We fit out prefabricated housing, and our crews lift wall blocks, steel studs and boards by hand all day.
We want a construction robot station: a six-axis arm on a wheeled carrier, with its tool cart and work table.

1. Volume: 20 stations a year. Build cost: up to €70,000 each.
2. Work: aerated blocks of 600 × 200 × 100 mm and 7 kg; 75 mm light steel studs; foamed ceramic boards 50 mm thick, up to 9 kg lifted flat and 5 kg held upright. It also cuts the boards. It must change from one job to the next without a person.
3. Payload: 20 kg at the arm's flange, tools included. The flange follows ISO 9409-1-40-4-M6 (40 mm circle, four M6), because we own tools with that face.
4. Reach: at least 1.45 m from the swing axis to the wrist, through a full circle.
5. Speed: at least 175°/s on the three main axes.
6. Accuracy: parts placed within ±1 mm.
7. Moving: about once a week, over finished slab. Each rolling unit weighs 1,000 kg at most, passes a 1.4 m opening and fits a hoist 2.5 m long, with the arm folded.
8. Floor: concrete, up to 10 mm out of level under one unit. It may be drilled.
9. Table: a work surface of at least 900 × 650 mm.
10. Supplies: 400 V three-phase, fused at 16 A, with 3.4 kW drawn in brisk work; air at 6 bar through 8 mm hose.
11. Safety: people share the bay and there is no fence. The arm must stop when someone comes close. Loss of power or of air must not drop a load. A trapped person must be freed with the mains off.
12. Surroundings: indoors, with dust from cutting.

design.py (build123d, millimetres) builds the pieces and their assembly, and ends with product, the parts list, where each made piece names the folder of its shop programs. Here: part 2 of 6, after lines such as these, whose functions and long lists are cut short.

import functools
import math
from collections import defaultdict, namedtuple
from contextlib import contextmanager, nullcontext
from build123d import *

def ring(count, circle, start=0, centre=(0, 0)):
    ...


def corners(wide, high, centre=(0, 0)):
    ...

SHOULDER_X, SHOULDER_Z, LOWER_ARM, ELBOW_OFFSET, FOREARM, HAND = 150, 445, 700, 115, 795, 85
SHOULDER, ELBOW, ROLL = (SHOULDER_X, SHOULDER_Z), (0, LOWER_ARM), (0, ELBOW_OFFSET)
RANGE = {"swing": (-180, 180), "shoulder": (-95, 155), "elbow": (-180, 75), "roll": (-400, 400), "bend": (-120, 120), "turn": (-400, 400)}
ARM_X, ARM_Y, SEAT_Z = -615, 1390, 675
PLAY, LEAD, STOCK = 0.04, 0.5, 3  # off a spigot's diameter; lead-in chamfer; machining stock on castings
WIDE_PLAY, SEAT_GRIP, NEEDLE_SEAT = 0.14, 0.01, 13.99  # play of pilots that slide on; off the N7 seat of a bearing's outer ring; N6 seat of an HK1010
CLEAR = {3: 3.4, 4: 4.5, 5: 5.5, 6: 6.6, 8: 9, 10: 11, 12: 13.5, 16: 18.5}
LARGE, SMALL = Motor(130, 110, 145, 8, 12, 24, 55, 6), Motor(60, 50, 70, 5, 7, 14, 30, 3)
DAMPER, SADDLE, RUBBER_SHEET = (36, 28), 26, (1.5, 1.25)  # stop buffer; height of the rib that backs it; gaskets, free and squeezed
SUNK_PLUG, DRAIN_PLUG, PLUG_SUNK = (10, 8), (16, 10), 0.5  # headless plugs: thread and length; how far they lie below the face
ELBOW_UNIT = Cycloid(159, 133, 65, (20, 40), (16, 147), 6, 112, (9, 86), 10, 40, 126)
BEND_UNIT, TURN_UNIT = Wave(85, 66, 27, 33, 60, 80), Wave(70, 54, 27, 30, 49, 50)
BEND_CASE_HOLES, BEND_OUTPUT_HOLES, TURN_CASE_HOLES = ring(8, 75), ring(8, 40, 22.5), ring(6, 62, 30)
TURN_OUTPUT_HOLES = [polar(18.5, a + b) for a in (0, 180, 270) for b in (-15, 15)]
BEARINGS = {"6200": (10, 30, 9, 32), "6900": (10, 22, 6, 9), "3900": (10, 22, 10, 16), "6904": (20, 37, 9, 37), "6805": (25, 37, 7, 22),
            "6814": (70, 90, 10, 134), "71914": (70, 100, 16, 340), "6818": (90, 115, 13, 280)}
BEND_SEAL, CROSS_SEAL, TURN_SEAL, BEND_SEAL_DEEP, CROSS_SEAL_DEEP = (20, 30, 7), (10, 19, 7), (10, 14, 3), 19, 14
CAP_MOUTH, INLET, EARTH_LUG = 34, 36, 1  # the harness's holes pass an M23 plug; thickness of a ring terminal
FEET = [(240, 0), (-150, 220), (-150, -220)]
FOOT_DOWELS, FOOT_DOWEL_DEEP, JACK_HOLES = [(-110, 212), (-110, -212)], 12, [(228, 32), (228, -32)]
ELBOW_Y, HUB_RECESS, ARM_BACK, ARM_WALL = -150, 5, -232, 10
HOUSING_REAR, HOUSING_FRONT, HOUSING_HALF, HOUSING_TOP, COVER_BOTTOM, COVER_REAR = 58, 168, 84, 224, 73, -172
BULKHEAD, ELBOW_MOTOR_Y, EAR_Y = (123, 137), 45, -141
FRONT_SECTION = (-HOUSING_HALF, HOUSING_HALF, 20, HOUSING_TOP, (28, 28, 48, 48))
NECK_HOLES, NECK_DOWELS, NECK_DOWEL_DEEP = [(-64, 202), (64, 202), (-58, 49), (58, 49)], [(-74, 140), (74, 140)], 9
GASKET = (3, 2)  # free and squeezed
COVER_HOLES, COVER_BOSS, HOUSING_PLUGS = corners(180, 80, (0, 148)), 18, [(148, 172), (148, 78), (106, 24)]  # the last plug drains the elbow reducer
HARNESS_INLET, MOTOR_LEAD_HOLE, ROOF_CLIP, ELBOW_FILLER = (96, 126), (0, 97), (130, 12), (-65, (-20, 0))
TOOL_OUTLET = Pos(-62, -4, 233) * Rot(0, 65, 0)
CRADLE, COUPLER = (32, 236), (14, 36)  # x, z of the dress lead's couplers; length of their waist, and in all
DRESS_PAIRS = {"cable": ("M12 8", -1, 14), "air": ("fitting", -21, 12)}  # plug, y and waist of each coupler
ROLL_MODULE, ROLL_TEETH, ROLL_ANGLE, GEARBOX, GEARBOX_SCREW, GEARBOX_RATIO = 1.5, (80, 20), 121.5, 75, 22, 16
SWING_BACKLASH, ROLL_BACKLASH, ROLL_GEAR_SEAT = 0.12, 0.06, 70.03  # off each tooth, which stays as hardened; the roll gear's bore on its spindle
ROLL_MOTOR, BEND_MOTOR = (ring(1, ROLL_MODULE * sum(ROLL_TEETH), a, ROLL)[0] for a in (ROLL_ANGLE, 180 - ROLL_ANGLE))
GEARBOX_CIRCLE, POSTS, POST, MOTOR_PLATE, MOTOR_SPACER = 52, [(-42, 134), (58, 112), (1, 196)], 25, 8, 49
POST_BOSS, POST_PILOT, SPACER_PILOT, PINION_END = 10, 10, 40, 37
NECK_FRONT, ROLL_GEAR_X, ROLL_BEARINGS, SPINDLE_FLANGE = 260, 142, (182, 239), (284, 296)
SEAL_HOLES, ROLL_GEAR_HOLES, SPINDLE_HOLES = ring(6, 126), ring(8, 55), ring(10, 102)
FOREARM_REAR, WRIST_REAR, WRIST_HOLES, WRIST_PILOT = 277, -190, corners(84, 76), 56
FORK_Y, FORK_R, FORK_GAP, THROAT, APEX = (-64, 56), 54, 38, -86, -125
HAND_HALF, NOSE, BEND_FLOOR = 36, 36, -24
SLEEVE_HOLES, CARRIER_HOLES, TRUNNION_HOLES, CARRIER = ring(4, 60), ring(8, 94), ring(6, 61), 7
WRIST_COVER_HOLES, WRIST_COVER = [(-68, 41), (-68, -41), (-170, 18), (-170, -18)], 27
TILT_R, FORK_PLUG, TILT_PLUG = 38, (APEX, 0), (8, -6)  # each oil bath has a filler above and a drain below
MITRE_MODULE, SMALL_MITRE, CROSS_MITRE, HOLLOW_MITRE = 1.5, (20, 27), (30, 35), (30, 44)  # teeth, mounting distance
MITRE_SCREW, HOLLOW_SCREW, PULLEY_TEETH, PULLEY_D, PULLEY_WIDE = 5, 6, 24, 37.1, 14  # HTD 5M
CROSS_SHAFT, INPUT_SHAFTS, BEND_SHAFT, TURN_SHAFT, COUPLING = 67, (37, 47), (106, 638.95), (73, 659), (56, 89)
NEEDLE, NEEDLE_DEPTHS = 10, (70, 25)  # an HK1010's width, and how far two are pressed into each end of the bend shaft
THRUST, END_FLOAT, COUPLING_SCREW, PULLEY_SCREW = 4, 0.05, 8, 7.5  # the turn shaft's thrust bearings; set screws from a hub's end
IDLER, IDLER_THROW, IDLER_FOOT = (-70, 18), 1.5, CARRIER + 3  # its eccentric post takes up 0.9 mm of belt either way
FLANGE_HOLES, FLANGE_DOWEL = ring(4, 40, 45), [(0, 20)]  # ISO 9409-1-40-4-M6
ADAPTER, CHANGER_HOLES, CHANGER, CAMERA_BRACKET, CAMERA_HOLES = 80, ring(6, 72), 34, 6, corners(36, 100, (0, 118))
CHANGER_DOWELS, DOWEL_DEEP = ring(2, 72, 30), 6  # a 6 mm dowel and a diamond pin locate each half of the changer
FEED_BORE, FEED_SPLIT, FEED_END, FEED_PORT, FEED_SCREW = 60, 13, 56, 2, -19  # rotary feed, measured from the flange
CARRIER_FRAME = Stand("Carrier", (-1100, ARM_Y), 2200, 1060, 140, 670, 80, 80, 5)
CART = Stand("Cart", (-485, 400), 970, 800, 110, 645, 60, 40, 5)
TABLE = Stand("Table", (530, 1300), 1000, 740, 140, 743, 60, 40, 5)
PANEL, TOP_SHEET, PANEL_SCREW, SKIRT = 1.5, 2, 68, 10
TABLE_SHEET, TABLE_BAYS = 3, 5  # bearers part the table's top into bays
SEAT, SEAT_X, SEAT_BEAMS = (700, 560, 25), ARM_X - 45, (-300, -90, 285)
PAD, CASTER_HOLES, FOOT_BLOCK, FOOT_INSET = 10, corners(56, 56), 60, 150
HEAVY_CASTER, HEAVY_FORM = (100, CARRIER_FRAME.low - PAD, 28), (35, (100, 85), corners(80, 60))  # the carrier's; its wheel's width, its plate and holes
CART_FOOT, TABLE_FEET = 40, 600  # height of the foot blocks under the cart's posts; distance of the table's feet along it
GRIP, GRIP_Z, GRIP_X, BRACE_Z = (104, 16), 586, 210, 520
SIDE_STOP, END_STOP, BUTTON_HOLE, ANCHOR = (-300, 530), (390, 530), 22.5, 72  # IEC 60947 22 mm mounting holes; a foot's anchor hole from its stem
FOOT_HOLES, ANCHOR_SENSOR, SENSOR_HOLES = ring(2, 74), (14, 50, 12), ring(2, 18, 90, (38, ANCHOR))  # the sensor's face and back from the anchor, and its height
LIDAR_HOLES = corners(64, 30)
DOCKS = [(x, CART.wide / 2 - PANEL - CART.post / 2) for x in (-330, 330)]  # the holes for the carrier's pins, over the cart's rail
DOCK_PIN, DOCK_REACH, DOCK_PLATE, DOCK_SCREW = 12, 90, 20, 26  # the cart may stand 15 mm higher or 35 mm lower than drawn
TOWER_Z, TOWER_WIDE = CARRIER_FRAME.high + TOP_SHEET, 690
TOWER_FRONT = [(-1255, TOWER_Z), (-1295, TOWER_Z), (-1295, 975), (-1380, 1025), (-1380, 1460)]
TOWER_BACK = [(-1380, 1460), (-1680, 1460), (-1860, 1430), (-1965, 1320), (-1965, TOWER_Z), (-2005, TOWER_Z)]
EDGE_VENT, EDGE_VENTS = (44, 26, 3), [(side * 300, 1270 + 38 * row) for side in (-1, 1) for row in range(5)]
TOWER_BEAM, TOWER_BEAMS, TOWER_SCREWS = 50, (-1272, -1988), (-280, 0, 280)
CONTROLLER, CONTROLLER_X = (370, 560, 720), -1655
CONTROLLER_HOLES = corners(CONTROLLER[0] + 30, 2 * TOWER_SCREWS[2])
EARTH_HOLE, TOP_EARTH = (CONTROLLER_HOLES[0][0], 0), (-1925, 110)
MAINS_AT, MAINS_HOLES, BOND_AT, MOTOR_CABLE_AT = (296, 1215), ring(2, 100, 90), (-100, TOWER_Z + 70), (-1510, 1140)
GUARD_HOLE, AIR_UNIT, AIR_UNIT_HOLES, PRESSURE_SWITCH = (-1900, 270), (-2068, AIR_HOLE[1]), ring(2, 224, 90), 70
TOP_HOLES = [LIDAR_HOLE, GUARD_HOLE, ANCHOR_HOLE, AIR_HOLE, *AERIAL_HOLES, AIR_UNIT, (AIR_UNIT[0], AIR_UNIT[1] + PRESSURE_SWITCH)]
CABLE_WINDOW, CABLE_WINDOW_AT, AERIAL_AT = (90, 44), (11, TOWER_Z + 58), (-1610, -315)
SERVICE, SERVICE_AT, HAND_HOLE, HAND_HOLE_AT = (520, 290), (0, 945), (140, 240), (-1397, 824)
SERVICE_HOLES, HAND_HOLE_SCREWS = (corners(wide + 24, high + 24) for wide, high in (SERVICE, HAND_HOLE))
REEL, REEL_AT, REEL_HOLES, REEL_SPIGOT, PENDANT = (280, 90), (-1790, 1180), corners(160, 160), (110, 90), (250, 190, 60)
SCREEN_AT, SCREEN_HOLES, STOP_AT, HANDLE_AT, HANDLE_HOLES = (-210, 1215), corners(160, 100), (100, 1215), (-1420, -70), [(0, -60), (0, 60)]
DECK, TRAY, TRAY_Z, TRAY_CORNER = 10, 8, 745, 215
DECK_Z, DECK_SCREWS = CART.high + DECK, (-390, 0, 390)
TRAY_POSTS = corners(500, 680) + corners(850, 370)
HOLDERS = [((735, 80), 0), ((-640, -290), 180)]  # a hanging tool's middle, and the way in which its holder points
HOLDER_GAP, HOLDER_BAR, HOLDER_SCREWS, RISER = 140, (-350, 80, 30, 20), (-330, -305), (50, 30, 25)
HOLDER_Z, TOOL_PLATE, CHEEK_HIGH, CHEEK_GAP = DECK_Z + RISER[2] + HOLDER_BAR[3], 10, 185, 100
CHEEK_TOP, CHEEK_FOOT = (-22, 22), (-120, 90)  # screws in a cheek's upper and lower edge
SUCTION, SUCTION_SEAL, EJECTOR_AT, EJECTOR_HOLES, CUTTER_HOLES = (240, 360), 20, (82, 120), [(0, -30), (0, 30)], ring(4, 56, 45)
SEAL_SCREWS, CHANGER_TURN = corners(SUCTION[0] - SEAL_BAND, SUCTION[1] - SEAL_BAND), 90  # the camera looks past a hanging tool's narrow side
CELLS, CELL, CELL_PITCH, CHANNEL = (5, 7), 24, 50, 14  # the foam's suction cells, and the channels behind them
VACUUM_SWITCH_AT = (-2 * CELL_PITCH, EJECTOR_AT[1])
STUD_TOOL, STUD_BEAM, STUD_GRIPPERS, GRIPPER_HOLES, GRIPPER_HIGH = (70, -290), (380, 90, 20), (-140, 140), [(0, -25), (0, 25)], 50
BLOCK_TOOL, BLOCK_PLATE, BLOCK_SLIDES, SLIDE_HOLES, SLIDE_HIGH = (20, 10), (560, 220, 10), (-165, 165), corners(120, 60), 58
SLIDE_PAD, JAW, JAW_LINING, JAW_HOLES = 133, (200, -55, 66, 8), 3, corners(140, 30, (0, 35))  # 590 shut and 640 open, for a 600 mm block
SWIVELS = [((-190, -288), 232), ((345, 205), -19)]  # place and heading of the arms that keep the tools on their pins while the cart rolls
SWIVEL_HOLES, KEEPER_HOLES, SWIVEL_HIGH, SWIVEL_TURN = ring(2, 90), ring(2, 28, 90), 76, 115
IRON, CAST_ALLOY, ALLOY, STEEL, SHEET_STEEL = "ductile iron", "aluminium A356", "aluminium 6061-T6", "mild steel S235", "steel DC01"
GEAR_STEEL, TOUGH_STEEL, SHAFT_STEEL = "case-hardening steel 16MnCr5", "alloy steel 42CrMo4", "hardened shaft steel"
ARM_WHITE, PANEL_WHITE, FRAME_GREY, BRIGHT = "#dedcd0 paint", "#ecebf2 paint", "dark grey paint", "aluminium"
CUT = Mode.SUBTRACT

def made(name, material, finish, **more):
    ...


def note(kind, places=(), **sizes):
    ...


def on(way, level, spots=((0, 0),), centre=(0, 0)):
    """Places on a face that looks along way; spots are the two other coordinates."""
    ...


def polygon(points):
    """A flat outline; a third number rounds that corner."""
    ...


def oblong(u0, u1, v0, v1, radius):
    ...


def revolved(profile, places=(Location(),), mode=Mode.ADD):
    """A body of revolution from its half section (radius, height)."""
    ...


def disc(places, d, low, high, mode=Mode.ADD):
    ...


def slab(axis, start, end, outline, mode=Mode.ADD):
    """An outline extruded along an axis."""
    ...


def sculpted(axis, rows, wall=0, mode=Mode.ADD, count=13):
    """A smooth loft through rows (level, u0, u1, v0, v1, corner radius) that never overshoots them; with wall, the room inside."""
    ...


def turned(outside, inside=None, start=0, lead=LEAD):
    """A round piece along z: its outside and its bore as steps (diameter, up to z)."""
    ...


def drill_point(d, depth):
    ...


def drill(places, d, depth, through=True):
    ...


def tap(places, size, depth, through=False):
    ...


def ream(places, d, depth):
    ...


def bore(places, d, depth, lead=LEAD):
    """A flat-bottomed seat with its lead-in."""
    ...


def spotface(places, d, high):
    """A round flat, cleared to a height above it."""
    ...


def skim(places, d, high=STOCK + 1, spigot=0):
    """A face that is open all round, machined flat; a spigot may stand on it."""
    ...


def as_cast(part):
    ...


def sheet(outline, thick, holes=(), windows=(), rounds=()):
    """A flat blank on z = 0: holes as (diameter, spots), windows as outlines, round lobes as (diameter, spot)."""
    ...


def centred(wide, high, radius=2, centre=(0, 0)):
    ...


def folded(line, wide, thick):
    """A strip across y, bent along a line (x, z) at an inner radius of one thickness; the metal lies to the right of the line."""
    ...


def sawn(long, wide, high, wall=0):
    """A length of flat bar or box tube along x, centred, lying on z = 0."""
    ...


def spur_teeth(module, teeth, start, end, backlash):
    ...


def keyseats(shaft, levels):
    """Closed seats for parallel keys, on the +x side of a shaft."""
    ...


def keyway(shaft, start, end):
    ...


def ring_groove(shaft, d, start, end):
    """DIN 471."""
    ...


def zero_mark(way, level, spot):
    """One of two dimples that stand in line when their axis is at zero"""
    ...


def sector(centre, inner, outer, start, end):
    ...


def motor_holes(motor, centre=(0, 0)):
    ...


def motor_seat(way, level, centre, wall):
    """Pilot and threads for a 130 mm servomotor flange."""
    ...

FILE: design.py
# ---------------------------------------------------------------- Elbow and forearm

@made("Elbow housing", CAST_ALLOY, ARM_WHITE)
def make_elbow_housing():
    half, rear, front = HOUSING_HALF, HOUSING_REAR + GASKET[1], HOUSING_FRONT + STOCK
    case_seat, filler, posts = ELBOW_Y + ELBOW_UNIT.flange[1], on("-X", ELBOW_FILLER[0], ELBOW_FILLER[1:]), on("-X", BULKHEAD[0] - POST_BOSS, POSTS)
    with BuildPart() as p:
        sculpted("X", [(rear, -half, half, -8, HOUSING_TOP, (28, 28, 60, 60)), (120, -half, half, -6, HOUSING_TOP, (28, 28, 44, 44)), (front, *FRONT_SECTION)])
        sculpted("X", [(0, -72, 40, -60, 60, 10), (50, -72, 56, -48, 66, 26), (110, -66, 62, -12, 66, 30), (130, -56, 56, 6, 66, 24)])
        revolved([(0, EAR_Y - STOCK), (90, EAR_Y - STOCK), (90, -88, 8), (78, -87), (65, -66, 10), (64, 30), (0, 30)], on("+Y", 0))
        slab("Y", 20, ELBOW_MOTOR_Y + STOCK, centred(134, 134, 14))
        slab("Y", EAR_Y + 1, -74, sector((0, 0), 86, 138, 14, 61))  # stop lug for the lower arm's dampers
        slab("X", 20, rear, oblong(-half - 2, half + 2, COVER_BOTTOM - 1, HOUSING_TOP, 22), CUT)
        revolved([(0, -2), (COVER_BOSS / 2, -2), (COVER_BOSS / 2, 27, 8), (0, 27)], on("+X", HOUSING_REAR, COVER_HOLES))
        disc(on("+Y", half + 1, HOUSING_PLUGS), 26, -16, 2)
        disc(on("+Z", HOUSING_TOP + 1, [ROOF_CLIP]), 18, -4, 2)
        disc(filler, 22, -6, 2)
        disc(on("-Y", -half - 1, [HARNESS_INLET]), INLET + 5, -6, 2)
        # Motor room, roll gear room and the oil room round the elbow's input gear
        slab("X", rear, BULKHEAD[0] - 2, oblong(7 - half, half - 7, COVER_BOTTOM + 6, HOUSING_TOP - 7, 18), CUT)
        disc(posts, 20, -POST_BOSS, 2)
        disc(on("+X", 0, [ROLL]), 132, BULKHEAD[1] + 2, front, CUT)
        disc(on("+X", 0, [ROLL_MOTOR]), 44, BULKHEAD[1] + 2, front, CUT)
        revolved([(0, -150), (78, -150), (78, case_seat - STOCK), (63, case_seat - STOCK), (63, -87), (55, -80), (54, 16), (51, 20), (51, 90), (0, 90)], on("+Y", 0), CUT)
        sculpted("X", [(20, -54, 12, -40, 48, 12), (70, -58, 20, -24, 62, 16), (112, -54, 50, 6, 68, 20)], mode=CUT)
        slab("Y", ELBOW_MOTOR_Y + STOCK, 100, centred(142, 142, 16), CUT)
        as_cast(p.part)

        skim(on("+X", HOUSING_FRONT, [(0, 122)]), 260)
        tap(on("+X", HOUSING_FRONT, NECK_HOLES), 8, 18)
        ream(on("+X", HOUSING_FRONT, NECK_DOWELS), 6, NECK_DOWEL_DEEP)
        spotface(on("+X", BULKHEAD[1], [ROLL]), 40, 3)
        bore(on("+X", BULKHEAD[1], [ROLL]), *BEND_SEAL[1:])
        drill(on("+X", BULKHEAD[1] - BEND_SEAL[2], [ROLL]), 23, 9)
        gearbox_holes = on("+X", BULKHEAD[1] - 3, ring(4, GEARBOX_CIRCLE, 0, ROLL_MOTOR))
        spotface(gearbox_holes, 10, HOUSING_FRONT - BULKHEAD[1] + 3)
        drill(gearbox_holes, CLEAR[5], 13)
        bore(on("+X", BULKHEAD[1] + 2, [ROLL_MOTOR]), 40, 19, 0)
        spotface(on("-X", HOUSING_REAR, COVER_HOLES), 20, 8)
        tap(on("-X", HOUSING_REAR, COVER_HOLES), 5, 12)
        spotface(on("-X", BULKHEAD[0], [ROLL_MOTOR]), 62, 3)
        spotface(posts, 22, 3)
        ream(posts, POST_PILOT, 4)
        tap(posts, 6, POST_BOSS + 9)
        spotface(filler, 24, 3)
        tap(filler, 10, 11, True)
        note("pocket", on("+Y", ELBOW_MOTOR_Y), outline=(pad := centred(138, 138, 14)), high=STOCK + 1)
        slab("Y", ELBOW_MOTOR_Y, ELBOW_MOTOR_Y + STOCK + 1, pad, CUT)
        motor_seat("+Y", ELBOW_MOTOR_Y, (0, 0), 10)
        spotface(on("+Y", half + 1, HOUSING_PLUGS), 28, 3)
        tap(on("+Y", half + 1, HOUSING_PLUGS), 10, 14)
        drill(on("+Y", half + 1, HOUSING_PLUGS), 8, 60)
        spotface(on("-Y", EAR_Y), 184, STOCK + 1)
        bore(on("-Y", EAR_Y), ELBOW_UNIT.outside + 3, case_seat - EAR_Y)
        bore(on("-Y", case_seat), ELBOW_UNIT.pilot, 26)
        tap(on("-Y", case_seat, ring(*ELBOW_UNIT.case_holes)), ELBOW_UNIT.case_screw, 12)
        spotface(on("-Y", -half - 1, [HARNESS_INLET]), INLET + 7, 16)
        bore(on("-Y", -half - 1, [HARNESS_INLET]), INLET, 9, 0)
        spotface(on("+Z", HOUSING_TOP + 1, [ROOF_CLIP]), 20, 3)
        tap(on("+Z", HOUSING_TOP + 1, [ROOF_CLIP]), 6, 10)
        tap(on("+Z", HOUSING_TOP, [(COUPLING[1] - COUPLING_SCREW, 0)]), 8, 7, True)  # for the driver of the coupling's set screw
        zero_mark("-Z", -90, (0, ELBOW_Y + HUB_RECESS + SADDLE + 5))
    return p.part


@made("Rear cover", "PA12", ARM_WHITE)
def make_rear_cover():
    half, top, low = HOUSING_HALF, HOUSING_TOP, COVER_BOTTOM
    rows = [(COVER_REAR, -56, 56, low + 22, 182, 16), (COVER_REAR + 7, -69, 69, low + 9, 196, 24), (COVER_REAR + 26, -77, 77, low + 2, 207, 28),
            (-90, -82, 82, low, top - 3, 28), (0, -half, half, low, top, 28), (HOUSING_REAR, -half, half, low, top, (28, 28, 22, 22))]
    with BuildPart() as p:
        sculpted("X", rows, count=21)
        revolved([(0, -10), (COVER_BOSS / 2, -10, 2), (COVER_BOSS / 2, 0), (0, 0)], on("+X", HOUSING_REAR, COVER_HOLES))
        disc([TOOL_OUTLET], 23, -66, 0)
        for _, y, waist in DRESS_PAIRS.values():
            seat, wide = on("+X", CRADLE[0], [(y, CRADLE[1])]), COUPLER[0] - 0.6
            slab("Z", top - 2, CRADLE[1], corners(wide, 6, (CRADLE[0], y)))
            disc(seat, waist + 3.6, -wide / 2, wide / 2)
            disc(seat, waist + 0.3, -wide, wide, CUT)
            slab("Z", CRADLE[1], CRADLE[1] + waist, corners(2 * wide, waist - 1, (CRADLE[0], y)), CUT)
        sculpted("X", [(COVER_REAR + 3, *rows[0][1:]), (COVER_REAR + 9, *rows[1][1:]), *rows[2:-1], (HOUSING_REAR + 1, *rows[-1][1:])], 3, CUT, 21)
        disc(on("+X", HOUSING_REAR, COVER_HOLES), CLEAR[5], -11, 1, CUT)
        # With their grommets out, both holes pass their leads' plugs
        disc(on("+Y", half + 1, [MOTOR_LEAD_HOLE]), CAP_MOUTH + 9, -18, 0)
        disc(on("+Y", half + 1, [MOTOR_LEAD_HOLE]), CAP_MOUTH, -8, 1, CUT)
        disc(on("+Y", half + 1, [MOTOR_LEAD_HOLE]), CAP_MOUTH + 3, -19, -8, CUT)
        disc([TOOL_OUTLET], 18, -70, 0, CUT)
        disc([TOOL_OUTLET], 19.6, -8.6, -6, CUT)
    return p.part


@made("Cover gasket", "foam", "dark grey rubber")
def make_cover_gasket():
    def edge(inset):
        return oblong(inset - HOUSING_HALF, HOUSING_HALF - inset, COVER_BOTTOM + inset, HOUSING_TOP - inset, (28 - inset, 28 - inset, 22 - inset, 22 - inset))
    with BuildPart() as p:
        sheet(edge(0.5), GASKET[0], [(18.5, COVER_HOLES)], [edge(8)])
    return p.part


@made("Roll housing", CAST_ALLOY, ARM_WHITE)
def make_roll_housing():
    def round_row(x, r):
        return x, -r, r, ELBOW_OFFSET - r, ELBOW_OFFSET + r, r - 0.5
    with BuildPart() as p:
        sculpted("X", [(HOUSING_FRONT - STOCK, *FRONT_SECTION), (182, *FRONT_SECTION), (204, -82, 82, 29, 206, (62, 62, 72, 72)), round_row(228, 79), round_row(NECK_FRONT + STOCK, 77)])
        revolved([(0, 160), (43.5, 160), (43.5, 185), (47, 188), (47, 270), (0, 270)], on("+X", 0, [ROLL]), CUT)
        as_cast(p.part)

        skim(on("-X", HOUSING_FRONT, [(0, 122)]), 260)
        ream(on("-X", HOUSING_FRONT, NECK_DOWELS), 6, 8)
        drill(on("-X", HOUSING_FRONT, NECK_HOLES), CLEAR[8], 14)
        skim(on("+X", NECK_FRONT, [ROLL]), 160)
        bore(on("+X", NECK_FRONT, [ROLL]), BEARINGS["71914"][1], NECK_FRONT - ROLL_BEARINGS[0])
        bore(on("-X", HOUSING_FRONT, [ROLL]), 93, ROLL_BEARINGS[0] - HOUSING_FRONT + 1, 0)
        bore(on("-X", HOUSING_FRONT, [ROLL_MOTOR]), BEARINGS["6805"][1] - SEAT_GRIP, BEARINGS["6805"][2])
        bore(on("-X", HOUSING_FRONT + BEARINGS["6805"][2], [ROLL_MOTOR]), 33, 1.5, 0)
        tap(on("+X", NECK_FRONT, SEAL_HOLES, ROLL), 5, 12)
        spotface(on("+X", HOUSING_FRONT + 14, NECK_HOLES), 16, 50)
    return p.part


def plain_ring(outside, inside, long, lead=LEAD):
    with BuildPart() as p:
        turned([(outside, long)], [(inside, long)], lead=lead)
    return p.part


@made("Outer spacer", "steel C45", "steel")
def make_outer_spacer():
    return plain_ring(99.8, 92, ROLL_BEARINGS[1] - ROLL_BEARINGS[0] - BEARINGS["71914"][2])


@made("Inner spacer", "steel C45", "steel")
def make_inner_spacer():
    """Ground to suit its spindle; the outer spacer is ground to match, which sets the bearings' preload."""
    return plain_ring(78, 70.2, ROLL_BEARINGS[1] - ROLL_BEARINGS[0] - BEARINGS["71914"][2])


@made("Seal carrier", ALLOY, ARM_WHITE)
def make_seal_carrier():
    """Stands clear of the housing, so that its spigot clamps the outer rings of the roll bearings; holds the lip seal."""
    with BuildPart() as p:
        turned([(100 - PLAY, 0.3), (153, 15)], [(92, 5), (100, 15)], -5)
        spotface(on("+Z", 9, SEAL_HOLES), 10, 6)
        drill(on("+Z", 9, SEAL_HOLES), CLEAR[5], 9)
        zero_mark("+Y", 76.5, (0, 11))
    return p.part


@made("Roll spindle", TOUGH_STEEL, "steel")
def make_roll_spindle():
    shoulder, (flange, face) = ROLL_BEARINGS[1] + BEARINGS["71914"][2], SPINDLE_FLANGE
    with BuildPart() as p:
        turned([(70.01, shoulder), (80, flange), (120 - WIDE_PLAY, face)], [(40, face)], HOUSING_FRONT)
        tap(on("-Z", HOUSING_FRONT, ROLL_GEAR_HOLES), 5, 12)
        drill(on("+Z", face, SPINDLE_HOLES), CLEAR[6], face - flange)
    return p.part


@made("Roll gear", GEAR_STEEL, "steel")
def make_roll_gear():
    """Clamps the inner rings of the roll bearings, and carries the bend shaft's rear bearing and the seal that keeps the oil from the forearm"""
    floor, end = HOUSING_FRONT - ROLL_GEAR_X, ROLL_BEARINGS[0] - ROLL_GEAR_X
    with BuildPart() as p:
        turned([(ROLL_MODULE * (ROLL_TEETH[0] + 2), 20), (78, end)], [(37 - SEAT_GRIP, 9), (34, BEND_SEAL_DEEP - BEND_SEAL[2] - 1), (BEND_SEAL[1], BEND_SEAL_DEEP), (26, floor), (ROLL_GEAR_SEAT, end)])
        spur_teeth(ROLL_MODULE, ROLL_TEETH[0], 0, 20, ROLL_BACKLASH)
        spotface(on("-Z", 6, ROLL_GEAR_HOLES), 10, 6)
        drill(on("-Z", 6, ROLL_GEAR_HOLES), CLEAR[5], floor - 6)
    return p.part


@made("Roll pinion", GEAR_STEEL, "steel")
def make_roll_pinion():
    """Keyed on the gearbox's shaft; its journal runs in the roll housing"""
    face, long, (journal, _, wide, _) = 19, 33, BEARINGS["6805"]
    with BuildPart() as p:
        turned([(journal + 0.01, 0), (ROLL_MODULE * (ROLL_TEETH[1] + 2), face), (24, long)], [(20, 0), (SMALL.shaft, long)], BULKHEAD[0] + PINION_END - HOUSING_FRONT - wide)
        spur_teeth(ROLL_MODULE, ROLL_TEETH[1], 0, face, ROLL_BACKLASH)
        keyway(SMALL.shaft, 0, long)
    return p.part


@made("Motor plate", ALLOY, BRIGHT)
def make_motor_plate():
    outline = [(-34, 83, 6), (56, 83, 10), (73, 104, 10), (73, 211, 12), (-7, 211, 4), (-7, 145, 4), (-51, 145, 6), (-51, 122, 6), (-34, 112, 6)]
    with BuildPart() as p:
        sheet(outline, MOTOR_PLATE)
        bore(on("+Z", MOTOR_PLATE, [ROLL]), SPACER_PILOT, MOTOR_PLATE + 0.5)
        bore(on("+Z", MOTOR_PLATE, POSTS), POST_PILOT, 3.5)
        bore(on("+Z", MOTOR_PLATE, [BEND_MOTOR]), SMALL.pilot + 2, MOTOR_PLATE + 0.5, 0)
        drill(on("+Z", MOTOR_PLATE, POSTS), CLEAR[6], MOTOR_PLATE)
        tap(on("+Z", MOTOR_PLATE, motor_holes(SMALL, ROLL)), SMALL.screw, MOTOR_PLATE, True)
        tap(on("+Z", MOTOR_PLATE, motor_holes(SMALL, BEND_MOTOR)), 4, MOTOR_PLATE, True)  # on M4 screws the motor slides 0.6 either way, to tension the belt
    return p.part


@made("Plate post", ALLOY, BRIGHT)
def make_plate_post():
    """Its two pilots locate the motor plate on the bulkhead"""
    long, pilot = POST - POST_BOSS, POST_PILOT - PLAY / 2
    with BuildPart() as p:
        turned([(pilot, 0), (16, long), (pilot, long + 3)], [(CLEAR[6], long + 3)], -3, 0.3)
    return p.part


@made("Motor spacer", ALLOY, BRIGHT)
def make_motor_spacer():
    """A bell round the coupling, which centres the turn motor's pilot in the motor plate"""
    outline, long = centred(SMALL.square, SMALL.square, 6), MOTOR_SPACER + 4
    with BuildPart() as p:
        slab("Z", 0, long, outline)
        note("profile", on("+Z", long), outline=outline, depth=long)
        skim(on("+Z", MOTOR_SPACER), 100, long - MOTOR_SPACER, SPACER_PILOT - PLAY)
        bore(on("+Z", long), 32, long - 3, 0)
        drill(on("+Z", MOTOR_SPACER, motor_holes(SMALL)), CLEAR[SMALL.screw], MOTOR_SPACER)
        bore(on("-Z", 0), SMALL.pilot, 4)
        drill(on("+Y", SMALL.square / 2, [(0, COUPLING[1] - COUPLING_SCREW - BULKHEAD[0] + POST + MOTOR_PLATE + MOTOR_SPACER)]), 8, 15)
    return p.part


@made("Forearm", CAST_ALLOY, ARM_WHITE)
def make_forearm():
    face, nose = FOREARM + WRIST_REAR, FOREARM + APEX - HOLLOW_MITRE[1]
    tube = [(x, -r, r, -r, r, r - 0.5) for x, r in ((FOREARM_REAR, 75), (304, 69.5), (348, 57), (410, 49), (520, 46))]
    with BuildPart() as p:
        sculpted("X", [*tube, (565, -53, 50, -49, 49, 36), (face + STOCK, FORK_Y[0], FORK_Y[1], -FORK_R, FORK_R, 8)], count=17)
        disc(on("+X", FOREARM_REAR), 152, -STOCK, 8)
        disc(on("+X", face), WRIST_PILOT + 2 * STOCK, 0, nose + STOCK - face)
        revolved([(0, 260), (40, 260), (40, 320), (52, 326, 4), (42, 400, 200), (38, 540), (36, 588, 10), (12, 596, 4), (12, 640), (0, 640)], on("+X", 0), CUT)
        for y, z in WRIST_HOLES:  # scallops for the wrist's screws
            slab("X", 500, face - 14, centred(40, 40, 8, (y + math.copysign(12, y), z + math.copysign(12, z))), CUT)
        as_cast(p.part)

        skim(on("-X", FOREARM_REAR), 156)
        bore(on("-X", FOREARM_REAR), 120, SPINDLE_FLANGE[1] - FOREARM_REAR)
        tap(on("-X", SPINDLE_FLANGE[1], SPINDLE_HOLES), 6, 15)
        skim(on("+X", nose), 66)
        skim(on("+X", face), 172, nose - face, WRIST_PILOT - PLAY)
        bore(on("+X", nose), BEARINGS["6904"][1] - SEAT_GRIP, BEARINGS["6904"][2])
        bore(on("+X", nose - BEARINGS["6904"][2]), 34, 2, 0)
        bore(on("+X", nose - BEND_SEAL_DEEP + BEND_SEAL[2] + 1), BEND_SEAL[1], BEND_SEAL[2] + 1)
        drill(on("+X", face, WRIST_HOLES), CLEAR[8], 14)
        zero_mark("+Z", 76, (FOREARM_REAR + 4, 0))
    return p.part


@made("Bend shaft", SHAFT_STEEL, "steel")
def make_bend_shaft():
    long, deep = BEND_SHAFT[1] - BEND_SHAFT[0], NEEDLE_DEPTHS[0]
    with BuildPart() as p:
        turned([(20, long)], [(NEEDLE_SEAT, deep), (12, long - deep), (NEEDLE_SEAT, long)])  # ground hollow shaft, with seats for needle bearings
        revolved([(0, -deep), *drill_point(NEEDLE_SEAT, deep)], on("-Z", 0) + on("+Z", long), CUT)
        ring_groove(20, 19, ROLL_GEAR_X - BEND_SHAFT[0] - 1.3, ROLL_GEAR_X - BEND_SHAFT[0])
        keyseats(20, (PULLEY_WIDE - PULLEY_SCREW, FOREARM + APEX - HOLLOW_MITRE[1] + HOLLOW_SCREW - BEND_SHAFT[0]))
    return p.part


def ground_shaft(long, keys, groove=None):
    """10 mm ground shaft with a key under each hub"""
    with BuildPart() as p:
        turned([(10, long)])
        keyseats(10, keys)
        if groove:
            ring_groove(10, 9.6, groove - 1.1, groove)
    return p.part


@made("Turn shaft", SHAFT_STEEL, "steel")
def make_turn_shaft():
    """Its mitre gear and a circlip hold it between two thrust bearings; in its four needle bearings it would whirl at twice the motor's top speed."""
    start, finish = TURN_SHAFT
    return ground_shaft(finish - start, (COUPLING[1] - COUPLING_SCREW - start, FOREARM + APEX - SMALL_MITRE[1] + MITRE_SCREW - start), BEND_SHAFT[0] - THRUST - start)


# ---------------------------------------------------------------- Wrist

def wrist_outline(inset=0, rear=0):
    return WRIST_REAR + rear, FORK_R - inset, inset - FORK_R, FORK_R - inset


def oil_ports(half, spot):
    return on("+Z", half, [spot]) + on("-Z", -half, [spot])


@made("Wrist fork", CAST_ALLOY, ARM_WHITE)
def make_wrist_fork():
    """Both nested mitre pairs run in its oil bath."""
    right, left = FORK_Y
    with BuildPart() as p:
        slab("Y", right - STOCK, left + STOCK, [(WRIST_REAR - STOCK, -FORK_R), (FORK_R, -FORK_R, FORK_R - 0.5), (FORK_R, FORK_R, FORK_R - 0.5), (WRIST_REAR - STOCK, FORK_R)])
        slab("Z", -60, 60, oblong(THROAT, 90, -FORK_GAP, FORK_GAP, 10), CUT)
        for side in (1, -1):  # room for the tool adapter and the rotary feed's collar at full bend
            full_bend = [Rot(0, 90 + side * RANGE["bend"][1], 0)]
            disc(full_bend, 96, HAND - 12, 160, CUT)
            disc(full_bend, 82, HAND - 26, HAND, CUT)
        revolved([(0, -200), (25.5, -200), (25.5, -97, 6), (0, -97)], on("+X", 0), CUT)
        disc(on("+Y", 0, [(APEX, 0)]), 44, -70, 70, CUT)
        disc(on("+Y", 0), 78, -70, 70, CUT)
        as_cast(p.part)

        for way, level in (("+Y", left), ("-Y", right)):
            skim(on(way, level, [(-70, 0)]), 276)
            bore(on(way, level, [(APEX, 0)]), 50, abs(level) - 4)
            tap(on(way, level, SLEEVE_HOLES, (APEX, 0)) + on(way, level, WRIST_COVER_HOLES), 4, 10)
            tap(on(way, level, [(IDLER[0] + IDLER_THROW, -math.copysign(IDLER[1], level))]), 4, 12)
        bore(on("+Y", left), BEARINGS["6814"][1] - 2 * SEAT_GRIP, 14)
        bore(on("+Y", left - 14), 85, 5, 0)
        bore(on("-Y", right), BEND_UNIT.outside, -right - FORK_GAP + 1)
        tap(on("-Y", right, CARRIER_HOLES), 4, 10)
        skim(on("-X", WRIST_REAR), 180)
        bore(on("-X", WRIST_REAR), WRIST_PILOT, 25)
        tap(on("-X", WRIST_REAR, WRIST_HOLES), 8, 18)
        tap(oil_ports(FORK_R, FORK_PLUG), SUNK_PLUG[0], 12)
        drill(oil_ports(FORK_R, FORK_PLUG), 8, 30)
        zero_mark("+Z", FORK_R, (0, FORK_GAP + 4))
    return p.part


@made("Wrist cover", "PA12", ARM_WHITE)
def make_wrist_cover():
    def row(z, inset, rear):
        return z, *wrist_outline(inset, rear), (FORK_R - inset - 0.5, 16 + inset, 16 + inset, FORK_R - inset - 0.5)
    with BuildPart() as room:
        sculpted("Z", [row(-1, 0, 0), row(12, 0.5, 9), row(20.5, 5, 21), row(WRIST_COVER - 2.5, 14, 33)], 2.4)
        disc(on("+Z", 0, WRIST_COVER_HOLES), 13, -1, WRIST_COVER, CUT)
    with BuildPart() as p:
        sculpted("Z", [row(0, 0, 0), row(13, 0.5, 8), row(22, 5, 20), row(WRIST_COVER, 15, 34)])
        add(room.part, mode=CUT)
        slab("Z", WRIST_COVER - 1, WRIST_COVER + 6, centred(18, 8, 2, (APEX, 0)))  # bridge for a cable tie
        slab("Z", WRIST_COVER, WRIST_COVER + 2.5, corners(8, 10, (APEX, 0)), CUT)
        disc(on("+Z", 0, WRIST_COVER_HOLES), CLEAR[4], 0, 12, CUT)
        disc(on("+Z", 0, WRIST_COVER_HOLES), 8.5, 12, WRIST_COVER, CUT)
    return p.part


def cartridge_bore(start, end):
    """A bearing at each end, and behind the gear's bearing the seal that keeps the oil from the belt"""
    _, seat, wide, _ = BEARINGS["6900"]
    return [(seat - SEAT_GRIP, start + wide), (CROSS_SEAL[1], start + CROSS_SEAL_DEEP), (16, end - wide - 2), (19, end - wide), (seat - SEAT_GRIP, end)]


@made("Cross sleeve", ALLOY, BRIGHT)
def make_cross_sleeve():
    start = -29
    with BuildPart() as p:
        turned([(50 - PLAY, 0), (69, CARRIER)], cartridge_bore(start, CARRIER), start)
        drill(on("+Z", CARRIER, SLEEVE_HOLES), CLEAR[4], CARRIER)
    return p.part


@made("Idler post", "steel C45", "blackened steel")
def make_idler_post():
    """Turned about its screw by a pin in the cross hole"""
    high = IDLER_FOOT + BEARINGS["6200"][2]
    with BuildPart() as p:
        turned([(15, IDLER_FOOT), (10.01, high)], lead=0.3)
        drill(on("+Z", high, [(IDLER_THROW, 0)]), 4.2, high)
        drill(on("-X", -7.5, [(0, IDLER_FOOT / 2)]), 3, 4, False)
    return p.part


@made("Cross shaft", SHAFT_STEEL, "steel")
def make_cross_shaft():
    return ground_shaft(CROSS_SHAFT, (12, CROSS_SHAFT - PULLEY_WIDE + PULLEY_SCREW))


@made("Bend input shaft", SHAFT_STEEL, "steel")
def make_bend_input_shaft():
    return ground_shaft(INPUT_SHAFTS[0], (5, INPUT_SHAFTS[0] - PULLEY_WIDE + PULLEY_SCREW))


@made("Turn input shaft", SHAFT_STEEL, "steel")
def make_turn_input_shaft():
    return ground_shaft(INPUT_SHAFTS[1], (12, INPUT_SHAFTS[1] - 5))


@made("Bend carrier", ALLOY, BRIGHT)
def make_bend_carrier():
    """Ties the bend unit to the fork, and carries its wave generator"""
    with BuildPart() as p:
        turned([(30, -3), (BEND_UNIT.bore - PLAY, 0), (101.5, CARRIER)], [(19, -3), (22 - SEAT_GRIP, CARRIER)], -5)
        drill(on("+Z", CARRIER, BEND_CASE_HOLES + CARRIER_HOLES), CLEAR[4], CARRIER)
    return p.part

@made("Tilt housing", ALLOY, ARM_WHITE)
def make_tilt_housing():
    """The third mitre pair and the turn unit run in its oil bath."""
    outline = oblong(-TILT_R, NOSE, -TILT_R, TILT_R, (3, TILT_R - 0.5, TILT_R - 0.5, 3))
    with BuildPart() as p:
        slab("Y", -HAND_HALF, HAND_HALF, outline)
        note("profile", on("+Y", HAND_HALF), outline=outline, depth=2 * HAND_HALF)
        bore(on("+Y", HAND_HALF), 52, HAND_HALF - BEND_FLOOR)
        tap(on("+Y", HAND_HALF, TRUNNION_HOLES), 4, 8)
        bore(on("-Y", -HAND_HALF), BEND_UNIT.output, 5)
        drill(on("-Y", 5 - HAND_HALF, BEND_OUTPUT_HOLES), CLEAR[5], 7)
        bore(on("+X", NOSE), 36, 20)
        tap(on("+X", NOSE, TURN_CASE_HOLES), 3, 7)
        tap(oil_ports(TILT_R, TILT_PLUG), SUNK_PLUG[0], 13, True)
        zero_mark("+Z", TILT_R, (0, HAND_HALF - 4))
        zero_mark("+Z", TILT_R, (NOSE - 6, 0))
    return p.part


@made("Trunnion", ALLOY, BRIGHT)
def make_trunnion():
    """The tilt housing's second journal; the turn drive passes through it"""
    end = FORK_Y[1] + CARRIER
    with BuildPart() as p:
        turned([(52 - PLAY, HAND_HALF), (70.01, 52), (74.5, 55), (32, end)], cartridge_bore(SMALL_MITRE[1], end), SMALL_MITRE[1])
        drill(on("+Z", 55, TRUNNION_HOLES), CLEAR[4], 55 - HAND_HALF)
    return p.part


@made("Turn carrier", ALLOY, ARM_WHITE)
def make_turn_carrier():
    with BuildPart() as p:
        turned([(36 - PLAY, 0), (TURN_UNIT.outside, CARRIER), (TURN_UNIT.bore - PLAY, CARRIER + 2)], [(22 - SEAT_GRIP, 1), (19, CARRIER + 2)], SMALL_MITRE[1] - NOSE)
        drill(on("+Z", CARRIER, TURN_CASE_HOLES), CLEAR[3], CARRIER)
        drill(on("+Z", CARRIER + 2, ring(4, 29)), 3, CARRIER + 2 + NOSE - SMALL_MITRE[1])  # oil ways to the turn unit
    return p.part


@made("Tool flange", TOUGH_STEEL, "blackened steel")
def make_tool_flange():
    """ISO 9409-1-40-4-M6: 50 h8 spigot, 25 H7 recess, 6 H7 dowel hole."""
    with BuildPart() as p:
        turned([(20 - PLAY, -12), (50 - PLAY / 2, 0)], [(10, -6), (25, 0)], -15)
        tap(on("+Z", 0, FLANGE_HOLES), 6, 12, True)
        ream(on("+Z", 0, FLANGE_DOWEL), 6, 7)
        spotface(on("+Z", -5, TURN_OUTPUT_HOLES), 7.5, 5)
        drill(on("+Z", -5, TURN_OUTPUT_HOLES), CLEAR[4], 7)
    return p.part


@made("Tool adapter", ALLOY, BRIGHT)
def make_tool_adapter():
    with BuildPart() as p:
        turned([(FEED_BORE - WIDE_PLAY, FEED_END), (88, ADAPTER)], [(50, 0), (22, 12), (52, ADAPTER)], -9)
        drill(on("-Z", 0, FLANGE_HOLES), CLEAR[6], 12)
        ream(on("-Z", 0, FLANGE_DOWEL), 6, 7)
        tap(on("+Z", ADAPTER, CHANGER_HOLES), 6, 14)
        ream(on("+Z", ADAPTER, CHANGER_DOWELS), 6, DOWEL_DEEP + 2)
        zero_mark("+Y", 44, (0, ADAPTER - 4))
    return p.part


@made("Camera bracket", ALLOY, BRIGHT)
def make_camera_bracket():
    """Ends short of the camera's nose, so that it passes the forearm at full bend"""
    with BuildPart() as p:
        sheet([(-45, -45, 44), (45, -45, 44), (45, 30, 30), (30, 60, 30), (30, 180, 14), (-30, 180, 14), (-30, 60, 30), (-45, 30, 30)], CAMERA_BRACKET,
              [(CLEAR[6], CHANGER_HOLES), (40, [(0, 0)]), (CLEAR[5], CAMERA_HOLES)])
        ream(on("+Z", CAMERA_BRACKET, CHANGER_DOWELS), 6, CAMERA_BRACKET + 1)
    return p.part


# ---------------------------------------------------------------- Frames and panels of carrier, cart and table

def post_spots(s):
    return corners(s.long - 2 * PANEL - s.post, s.wide - 2 * PANEL - s.post)


def rail_line(s, size):
    """How far a rail's middle lies from the frame's."""
    return size / 2 - PANEL - s.post / 2


def top_screws(s):
    return [(round(x * s.long / CART.long, -1), y) for x in DECK_SCREWS for y in (-rail_line(s, s.wide), rail_line(s, s.wide))]


def panel_screws(s, size):
    """One at each corner; the cart's panels have more down their middle."""
    middle = () if s is not CART else (s.low + PANEL_SCREW, s.high - PANEL_SCREW) if size == s.long else (BRACE_Z,)
    return corners(2 * rail_line(s, size), s.high - s.low - 2 * PANEL_SCREW, (0, (s.high + s.low) / 2)) + [(0, z) for z in middle]


def dock_screws():
    """From the carrier's middle."""
    return [(CART.centre[0] + x + u - CARRIER_FRAME.centre[0], -rail_line(CARRIER_FRAME, CARRIER_FRAME.wide)) for x, _ in DOCKS for u in (-DOCK_SCREW, DOCK_SCREW)]


def frame_post(s):
    """Tapped for the panels on two neighbouring sides"""
    long = s.high - s.low
    with BuildPart() as p:
        sawn(long, s.post, s.post, s.wall)
        for x in (PANEL_SCREW - long / 2, long / 2 - PANEL_SCREW):
            tap(on("+Z", s.post, [(x, 0)]) + on("+Y", s.post / 2, [(x, s.post / 2)]), 5, s.wall, True)
    return p.part


def frame_rail(s, long, *threads, pins=()):
    with BuildPart() as p:
        sawn(long, s.rail, s.rail, s.wall)
        for size, holes in threads:
            tap(on("+Z", s.rail, [(x, 0) for x in holes]), size, s.wall, True)
        if pins:
            drill(on("+Z", s.rail, [(x, 0) for x, _ in pins]), DOCK_PIN + 4, s.rail)
    return p.part


def long_rail(s, *threads, pins=()):
    return frame_rail(s, 2 * rail_line(s, s.long) - s.post, (5, [x for x, y in top_screws(s) if y > 0]), *threads, pins=pins)


def cross_rail(s, *threads):
    return frame_rail(s, 2 * rail_line(s, s.wide) - s.post, *threads)


def panel(s, size, grips=(), holes=()):
    """The long panels lap over the edges of the short ones."""
    wide = size - (0 if size == s.long else 2 * PANEL + 1)
    with BuildPart() as p:
        sheet(oblong(-wide / 2, wide / 2, s.low - SKIRT, s.high - 0.5, 2), PANEL, [(CLEAR[6], panel_screws(s, size)), *holes], [centred(*GRIP, 4, (x, GRIP_Z)) for x in grips])
    return p.part


@made("Carrier post", STEEL, FRAME_GREY)
def make_carrier_post():
    return frame_post(CARRIER_FRAME)


@made("Carrier rail", STEEL, FRAME_GREY)
def make_carrier_rail():
    return long_rail(CARRIER_FRAME, (6, [x for x, _ in dock_screws()]))


@made("Carrier beam", STEEL, FRAME_GREY)
def make_carrier_beam():
    return cross_rail(CARRIER_FRAME)


@made("Enclosure beam", STEEL, FRAME_GREY)
def make_enclosure_beam():
    return cross_rail(CARRIER_FRAME._replace(rail=TOWER_BEAM, wall=6), (6, TOWER_SCREWS))


@made("Carrier strut", STEEL, FRAME_GREY)
def make_carrier_strut():
    return frame_rail(CARRIER_FRAME, CARRIER_FRAME.high - CARRIER_FRAME.low - 2 * CARRIER_FRAME.rail)


@made("Arm seat", STEEL, PANEL_WHITE)
def make_arm_seat():
    with BuildPart() as p:
        sheet(centred(*SEAT[:2], 20), SEAT[2])
        tap(on("+Z", SEAT[2], FEET, (ARM_X - SEAT_X, 0)), 16, SEAT[2], True)
        ream(on("+Z", SEAT[2], FOOT_DOWELS, (ARM_X - SEAT_X, 0)), 8, FOOT_DOWEL_DEEP)
        drill(on("+Z", SEAT[2], [(ARM_X - SEAT_X, 0)]), 14, SEAT[2])  # drains the base
    return p.part


@made("Caster pad", STEEL, FRAME_GREY)
def make_caster_pad():
    with BuildPart() as p:
        sheet(centred(76, 76, 6), PAD)
        tap(on("+Z", PAD, CASTER_HOLES), 8, PAD, True)
    return p.part


@made("Heavy caster pad", STEEL, FRAME_GREY)
def make_heavy_caster_pad():
    with BuildPart() as p:
        sheet(centred(104, 88, 6), PAD)
        tap(on("+Z", PAD, HEAVY_FORM[2]), 8, PAD, True)
    return p.part


@made("Lidar pad", STEEL, FRAME_GREY)
def make_lidar_pad():
    with BuildPart() as p:
        sheet(centred(76, 76, 6), PAD)
        tap(on("+Z", PAD, LIDAR_HOLES), 5, PAD, True)
    return p.part


@made("Anchor plate", STEEL, FRAME_GREY)
def make_anchor_plate():
    """Screwed under a levelling foot; takes an M12 floor anchor, and carries the sensor that sees the anchor's nut when it is down"""
    with BuildPart() as p:
        sheet(oblong(-55, 55, -55, ANCHOR + 22, 8), PAD, [(14, [(0, ANCHOR)])])
        tap(on("+Z", PAD, FOOT_HOLES), 8, PAD, True)
        tap(on("+Z", PAD, SENSOR_HOLES), 4, PAD, True)
    return p.part


@made("Foot block", STEEL, FRAME_GREY)
def make_foot_block():
    with BuildPart() as p:
        sawn(70, FOOT_BLOCK, FOOT_BLOCK)
        tap(on("-Z", 0), 20, FOOT_BLOCK, True)
    return p.part


@made("Cart foot block", STEEL, FRAME_GREY)
def make_cart_foot_block():
    """Closes a post's lower end; the foot's stem rises into the post"""
    with BuildPart() as p:
        sawn(CART.post, CART.post, CART_FOOT)
        tap(on("-Z", 0), 20, CART_FOOT, True)
    return p.part


@made("Carrier side", SHEET_STEEL, PANEL_WHITE)
def make_carrier_side():
    return panel(CARRIER_FRAME, CARRIER_FRAME.long, holes=[(BUTTON_HOLE, [SIDE_STOP])])


@made("Carrier end", SHEET_STEEL, PANEL_WHITE)
def make_carrier_end():
    return panel(CARRIER_FRAME, CARRIER_FRAME.wide, holes=[(BUTTON_HOLE, [END_STOP])])


@made("Carrier top", SHEET_STEEL, PANEL_WHITE)
def make_carrier_top():
    s, middle = CARRIER_FRAME, CARRIER_FRAME.centre[0]
    fixings = [(x - middle, y) for x in TOWER_BEAMS for y in TOWER_SCREWS] + [(x + CONTROLLER_X - middle, y) for x, y in (*CONTROLLER_HOLES, EARTH_HOLE)]
    holes = [(CLEAR[6], top_screws(s)), (7, fixings + dock_screws()), (6, [(TOP_EARTH[0] - middle, TOP_EARTH[1])]), (25, [(x - middle, y) for x, y in TOP_HOLES]),
             (6.4, [(AIR_UNIT[0] + u - middle, AIR_UNIT[1] + v) for u, v in AIR_UNIT_HOLES])]
    with BuildPart() as p:
        sheet(centred(s.long, s.wide, 3), TOP_SHEET, holes, [centred(SEAT[0] + 4, SEAT[1] + 4, 22, (SEAT_X - middle, 0))])
    return p.part


@made("Dock plate", STEEL, PANEL_WHITE)
def make_dock_plate():
    """Reaches from the carrier's rail over the cart's deck, and guides a dock pin"""
    reach = ARM_Y + dock_screws()[0][1] - CART.centre[1] - DOCKS[0][1]
    with BuildPart() as p:
        sheet([(-20, -20, 12), (20, -20, 12), (40, reach + 16, 6), (-40, reach + 16, 6)], DOCK_PLATE)
        drill(on("+Z", DOCK_PLATE, [(-DOCK_SCREW, reach), (DOCK_SCREW, reach)]), CLEAR[6], DOCK_PLATE)
        ream(on("+Z", DOCK_PLATE), DOCK_PIN, DOCK_PLATE + 1)
    return p.part


def enclosure_side(holes=(), windows=()):
    with BuildPart() as p:
        sheet([(x + PANEL, z) for x, z in TOWER_FRONT[1:2]] + [(x + PANEL, z + PANEL) for x, z in TOWER_FRONT[2:]]
              + [(x - PANEL, z + PANEL) for x, z in TOWER_BACK[1:-2]] + [(x - PANEL, z) for x, z in TOWER_BACK[-2:-1]], PANEL, holes, windows)
    return p.part


@made("Enclosure side", SHEET_STEEL, PANEL_WHITE)
def make_enclosure_side():
    return enclosure_side()


@made("Enclosure cable side", SHEET_STEEL, PANEL_WHITE)
def make_enclosure_cable_side():
    holes = [(6.4, turned_spots(HAND_HOLE_SCREWS, HAND_HOLE_AT, 0)), (CLEAR[5], turned_spots(REEL_HOLES, REEL_AT, 0)), (25, [(REEL_AT[0] - REEL_SPIGOT[0], REEL_AT[1] + REEL_SPIGOT[1])])]
    return enclosure_side(holes, [centred(58, 170, 8, MOTOR_CABLE_AT), centred(*HAND_HOLE, 10, HAND_HOLE_AT)])


@made("Side cover", SHEET_STEEL, PANEL_WHITE)
def make_side_cover():
    """Over the hand hole to the plugs on the controller's front"""
    with BuildPart() as p:
        sheet(centred(HAND_HOLE[0] + 48, HAND_HOLE[1] + 48, 8), PANEL, [(6, HAND_HOLE_SCREWS)])
    return p.part


@made("Service cover", SHEET_STEEL, PANEL_WHITE)
def make_service_cover():
    vents = [centred(100, 8, 3, (120 * k - 180, 24 * row - 72)) for k in range(4) for row in range(7)]
    with BuildPart() as p:
        sheet(centred(SERVICE[0] + 48, SERVICE[1] + 48, 8), PANEL, [(6, SERVICE_HOLES)], vents)
    return p.part


@made("Enclosure front", SHEET_STEEL, PANEL_WHITE)
def make_enclosure_front():
    upper = [centred(36, 22, 3, (side * (30 + 44 * k + 14 * (k // 3)) - 80, 1300 + 29 * row)) for side in (-1, 1) for k in range(3) for row in range(4)]
    edge = [centred(*EDGE_VENT, spot) for spot in EDGE_VENTS]
    band = [centred(200, 26, 3, (210 * k, 1225)) for k in (-1, 0, 1)]
    lower = [centred(46, 28, 3, (70 * k - 245, 1098 + 37 * row)) for k in range(8) for row in range(3)]
    with BuildPart() as p:
        folded(TOWER_FRONT, TOWER_WIDE, PANEL)
        for level, windows in ((TOWER_FRONT[-1][0], upper + edge + band + lower), (TOWER_FRONT[1][0], [centred(*CABLE_WINDOW, 12, CABLE_WINDOW_AT)])):
            extrude([Plane.YZ.offset(level) * polygon(window) for window in windows], PANEL, mode=CUT)
        disc(on("+Z", TOWER_Z, [(TOWER_BEAMS[0], y) for y in TOWER_SCREWS]), 7, 0, PANEL, CUT)
    return p.part


@made("Enclosure back", SHEET_STEEL, PANEL_WHITE)
def make_enclosure_back():
    back = TOWER_BACK[-2][0]
    with BuildPart() as p:
        folded(TOWER_BACK, TOWER_WIDE, PANEL)
        disc(on("+Z", TOWER_Z, [(TOWER_BEAMS[1], y) for y in TOWER_SCREWS]), 7, 0, PANEL, CUT)
        disc(on("-X", back, SCREEN_HOLES, SCREEN_AT) + on("+Z", TOWER_BACK[0][1], HANDLE_HOLES, HANDLE_AT), CLEAR[5], 0, PANEL, CUT)
        disc(on("-X", back, [SCREEN_AT, STOP_AT]), BUTTON_HOLE, 0, PANEL, CUT)
        disc(on("-X", back, [MAINS_AT]), 25, 0, PANEL, CUT)
        disc(on("-X", back, MAINS_HOLES, MAINS_AT), CLEAR[5], 0, PANEL, CUT)
        disc(on("-X", back, [BOND_AT]), 6, 0, PANEL, CUT)
        disc(on("-X", back, SERVICE_HOLES, SERVICE_AT), 6.4, 0, PANEL, CUT)
        slab("X", back - PANEL, back, centred(*SERVICE, 10, SERVICE_AT), CUT)
    return p.part


@made("Cart post", STEEL, FRAME_GREY)
def make_cart_post():
    return frame_post(CART)


@made("Cart rail", STEEL, FRAME_GREY)
def make_cart_rail():
    return long_rail(CART, pins=DOCKS)


@made("Cart beam", STEEL, FRAME_GREY)
def make_cart_beam():
    return cross_rail(CART)


def panel_bar(long, screws):
    """A flat bar that lies flush with the cart's posts"""
    thick = (CART.post - CART.rail) / 2
    with BuildPart() as p:
        sawn(long, 30, thick)
        tap(on("+Z", thick, [(x, 0) for x in screws]), 5, thick, True)
    return p.part


@made("Cart strut", STEEL, FRAME_GREY)
def make_cart_strut():
    long = CART.high - CART.low
    return panel_bar(long - CART.rail, (PANEL_SCREW - long / 2, long / 2 - PANEL_SCREW))


@made("Cart brace", STEEL, FRAME_GREY)
def make_cart_brace():
    return panel_bar(2 * rail_line(CART, CART.wide) - CART.post, (0,))


@made("Cart side", SHEET_STEEL, PANEL_WHITE)
def make_cart_side():
    return panel(CART, CART.long, (-GRIP_X, GRIP_X))


@made("Cart end", SHEET_STEEL, PANEL_WHITE)
def make_cart_end():
    return panel(CART, CART.wide, (0,))


@made("Table post", STEEL, FRAME_GREY)
def make_table_post():
    return frame_post(TABLE)


@made("Table rail", STEEL, FRAME_GREY)
def make_table_rail():
    return long_rail(TABLE)


@made("Table beam", STEEL, FRAME_GREY)
def make_table_beam():
    return cross_rail(TABLE)


@made("Table bearer", STEEL, FRAME_GREY)
def make_table_bearer():
    return frame_rail(TABLE, 2 * rail_line(TABLE, TABLE.wide) - TABLE.rail)


@made("Table side", SHEET_STEEL, PANEL_WHITE)
def make_table_side():
    return panel(TABLE, TABLE.long)


@made("Table end", SHEET_STEEL, PANEL_WHITE)
def make_table_end():
    return panel(TABLE, TABLE.wide)


@made("Table top", SHEET_STEEL, PANEL_WHITE)
def make_table_top():
    with BuildPart() as p:
        sheet(centred(TABLE.long, TABLE.wide, 3), TABLE_SHEET, [(CLEAR[6], top_screws(TABLE))])
    return p.part


# ---------------------------------------------------------------- Deck, holders and tools

def turned_spots(spots, centre, heading):
    return [tuple((Pos(*centre) * Rot(0, 0, heading) * Pos(*spot)).position)[:2] for spot in spots]


def holder_screws():
    return [(x, side * HOLDER_GAP / 2) for x in HOLDER_SCREWS for side in (-1, 1)]


@made("Deck", ALLOY, BRIGHT)
def make_deck():
    with BuildPart() as p:
        sheet(centred(CART.long + 6, CART.wide + 6, 4), DECK)
        drill(on("+Z", DECK, top_screws(CART)), CLEAR[6], DECK)
        drill(on("+Z", DECK, TRAY_POSTS), CLEAR[6], DECK)
        drill(on("+Z", DECK, DOCKS), DOCK_PIN + 0.2, DECK)
        tap(on("+Z", DECK, [spot for holder in HOLDERS for spot in turned_spots(holder_screws(), *holder)]), 8, DECK, True)
    return p.part


@made("Tray post", ALLOY, BRIGHT)
def make_tray_post():
    long = TRAY_Z - TRAY - DECK_Z
    with BuildPart() as p:
        turned([(20, long)])
        tap(on("+Z", long) + on("-Z", 0), 6, 14)
    return p.part


def nest_pins():
    """Two pins locate each tool that lies on the tray."""
    return [(x + u, y) for (x, y), feet in ((STUD_TOOL, STUD_GRIPPERS), (BLOCK_TOOL, BLOCK_SLIDES)) for u in feet]


@made("Tool tray", ALLOY, BRIGHT)
def make_tool_tray():
    x, y, c = CART.long / 2 - 12, CART.wide / 2 - 12, TRAY_CORNER
    with BuildPart() as p:
        sheet([(u, v, 6) for u, v in ((x, y - c), (x - c, y), (c - x, y), (-x, y - c), (-x, c - y), (c - x, -y), (x - c, -y), (x, c - y))], TRAY,
              windows=[centred(200, 160, 30, BLOCK_TOOL), *(centred(26, JAW[0] + 12, 6, spot) for spot in ring(2, 2 * (BLOCK_SLIDES[1] + SLIDE_PAD + 3), 0, BLOCK_TOOL))])
        drill(on("+Z", TRAY, TRAY_POSTS), CLEAR[6], TRAY)
        ream(on("+Z", TRAY, nest_pins()), 8, TRAY + 1)
        tap(on("+Z", TRAY, [spot for swivel in SWIVELS for spot in turned_spots(SWIVEL_HOLES, *swivel)]), 6, TRAY, True)
    return p.part


@made("Holder riser", ALLOY, BRIGHT)
def make_holder_riser():
    with BuildPart() as p:
        sawn(*RISER)
        drill(on("+Z", RISER[2], [(x - sum(HOLDER_SCREWS) / 2, 0) for x in HOLDER_SCREWS]), CLEAR[8], RISER[2])
    return p.part


@made("Holder bar", ALLOY, BRIGHT)
def make_holder_bar():
    root, tip, wide, high = HOLDER_BAR
    middle = (root + tip) / 2
    with BuildPart() as p:
        sawn(tip - root, wide, high)
        drill(on("+Z", high, [(x - middle, 0) for x in HOLDER_SCREWS]), CLEAR[8], high)
        ream(on("+Z", high, [(-middle, 0)]), 8, 8)
    return p.part


def cheek_screws(edge):
    return [(side * CHEEK_GAP / 2, y) for side in (-1, 1) for y in edge]


@made("Hanger plate", ALLOY, BRIGHT)
def make_hanger_plate():
    with BuildPart() as p:
        sheet(centred(130, HOLDER_GAP + 30, 16), TOOL_PLATE, [(30, [(0, 0)])])
        drill(on("+Z", TOOL_PLATE, ring(2, HOLDER_GAP, 90)), 8.3, TOOL_PLATE)
        drill(on("+Z", TOOL_PLATE, cheek_screws(CHEEK_TOP)), CLEAR[5], TOOL_PLATE)
        tap(on("+Z", TOOL_PLATE, turned_spots(CHANGER_HOLES, (0, 0), CHANGER_TURN)), 6, TOOL_PLATE, True)
        ream(on("+Z", TOOL_PLATE, turned_spots(CHANGER_DOWELS, (0, 0), CHANGER_TURN)), 6, DOWEL_DEEP)
    return p.part


@made("Tool cheek", ALLOY, PANEL_WHITE)
def make_tool_cheek():
    with BuildPart() as p:
        sheet([(-150, 0, 3), (120, 0, 3), (120, 70, 10), (42, CHEEK_HIGH - 26, 20), (42, CHEEK_HIGH, 3), (-42, CHEEK_HIGH, 3), (-42, CHEEK_HIGH - 26, 20), (-150, 36, 10)], TOOL_PLATE)
        tap(on("+Y", CHEEK_HIGH, [(u, TOOL_PLATE / 2) for u in CHEEK_TOP]) + on("-Y", 0, [(u, TOOL_PLATE / 2) for u in CHEEK_FOOT]), 5, 12)
    return p.part


@made("Suction plate", ALLOY, BRIGHT)
def make_suction_plate():
    with BuildPart() as p:
        sheet(centred(*SUCTION, 16), TOOL_PLATE, [(10, [EJECTOR_AT])])
        drill(on("+Z", TOOL_PLATE, cheek_screws(CHEEK_FOOT)), CLEAR[5], TOOL_PLATE)
        drill(on("+Z", TOOL_PLATE, SEAL_SCREWS), CLEAR[4], TOOL_PLATE)
        tap(on("+Z", TOOL_PLATE, EJECTOR_HOLES, EJECTOR_AT), 4, 6.1)
        tap(on("+Z", TOOL_PLATE, [VACUUM_SWITCH_AT]), 5, TOOL_PLATE, True)
    return p.part


CELL_X, CELL_Y = ([CELL_PITCH * (k - (count - 1) / 2) for k in range(count)] for count in CELLS)
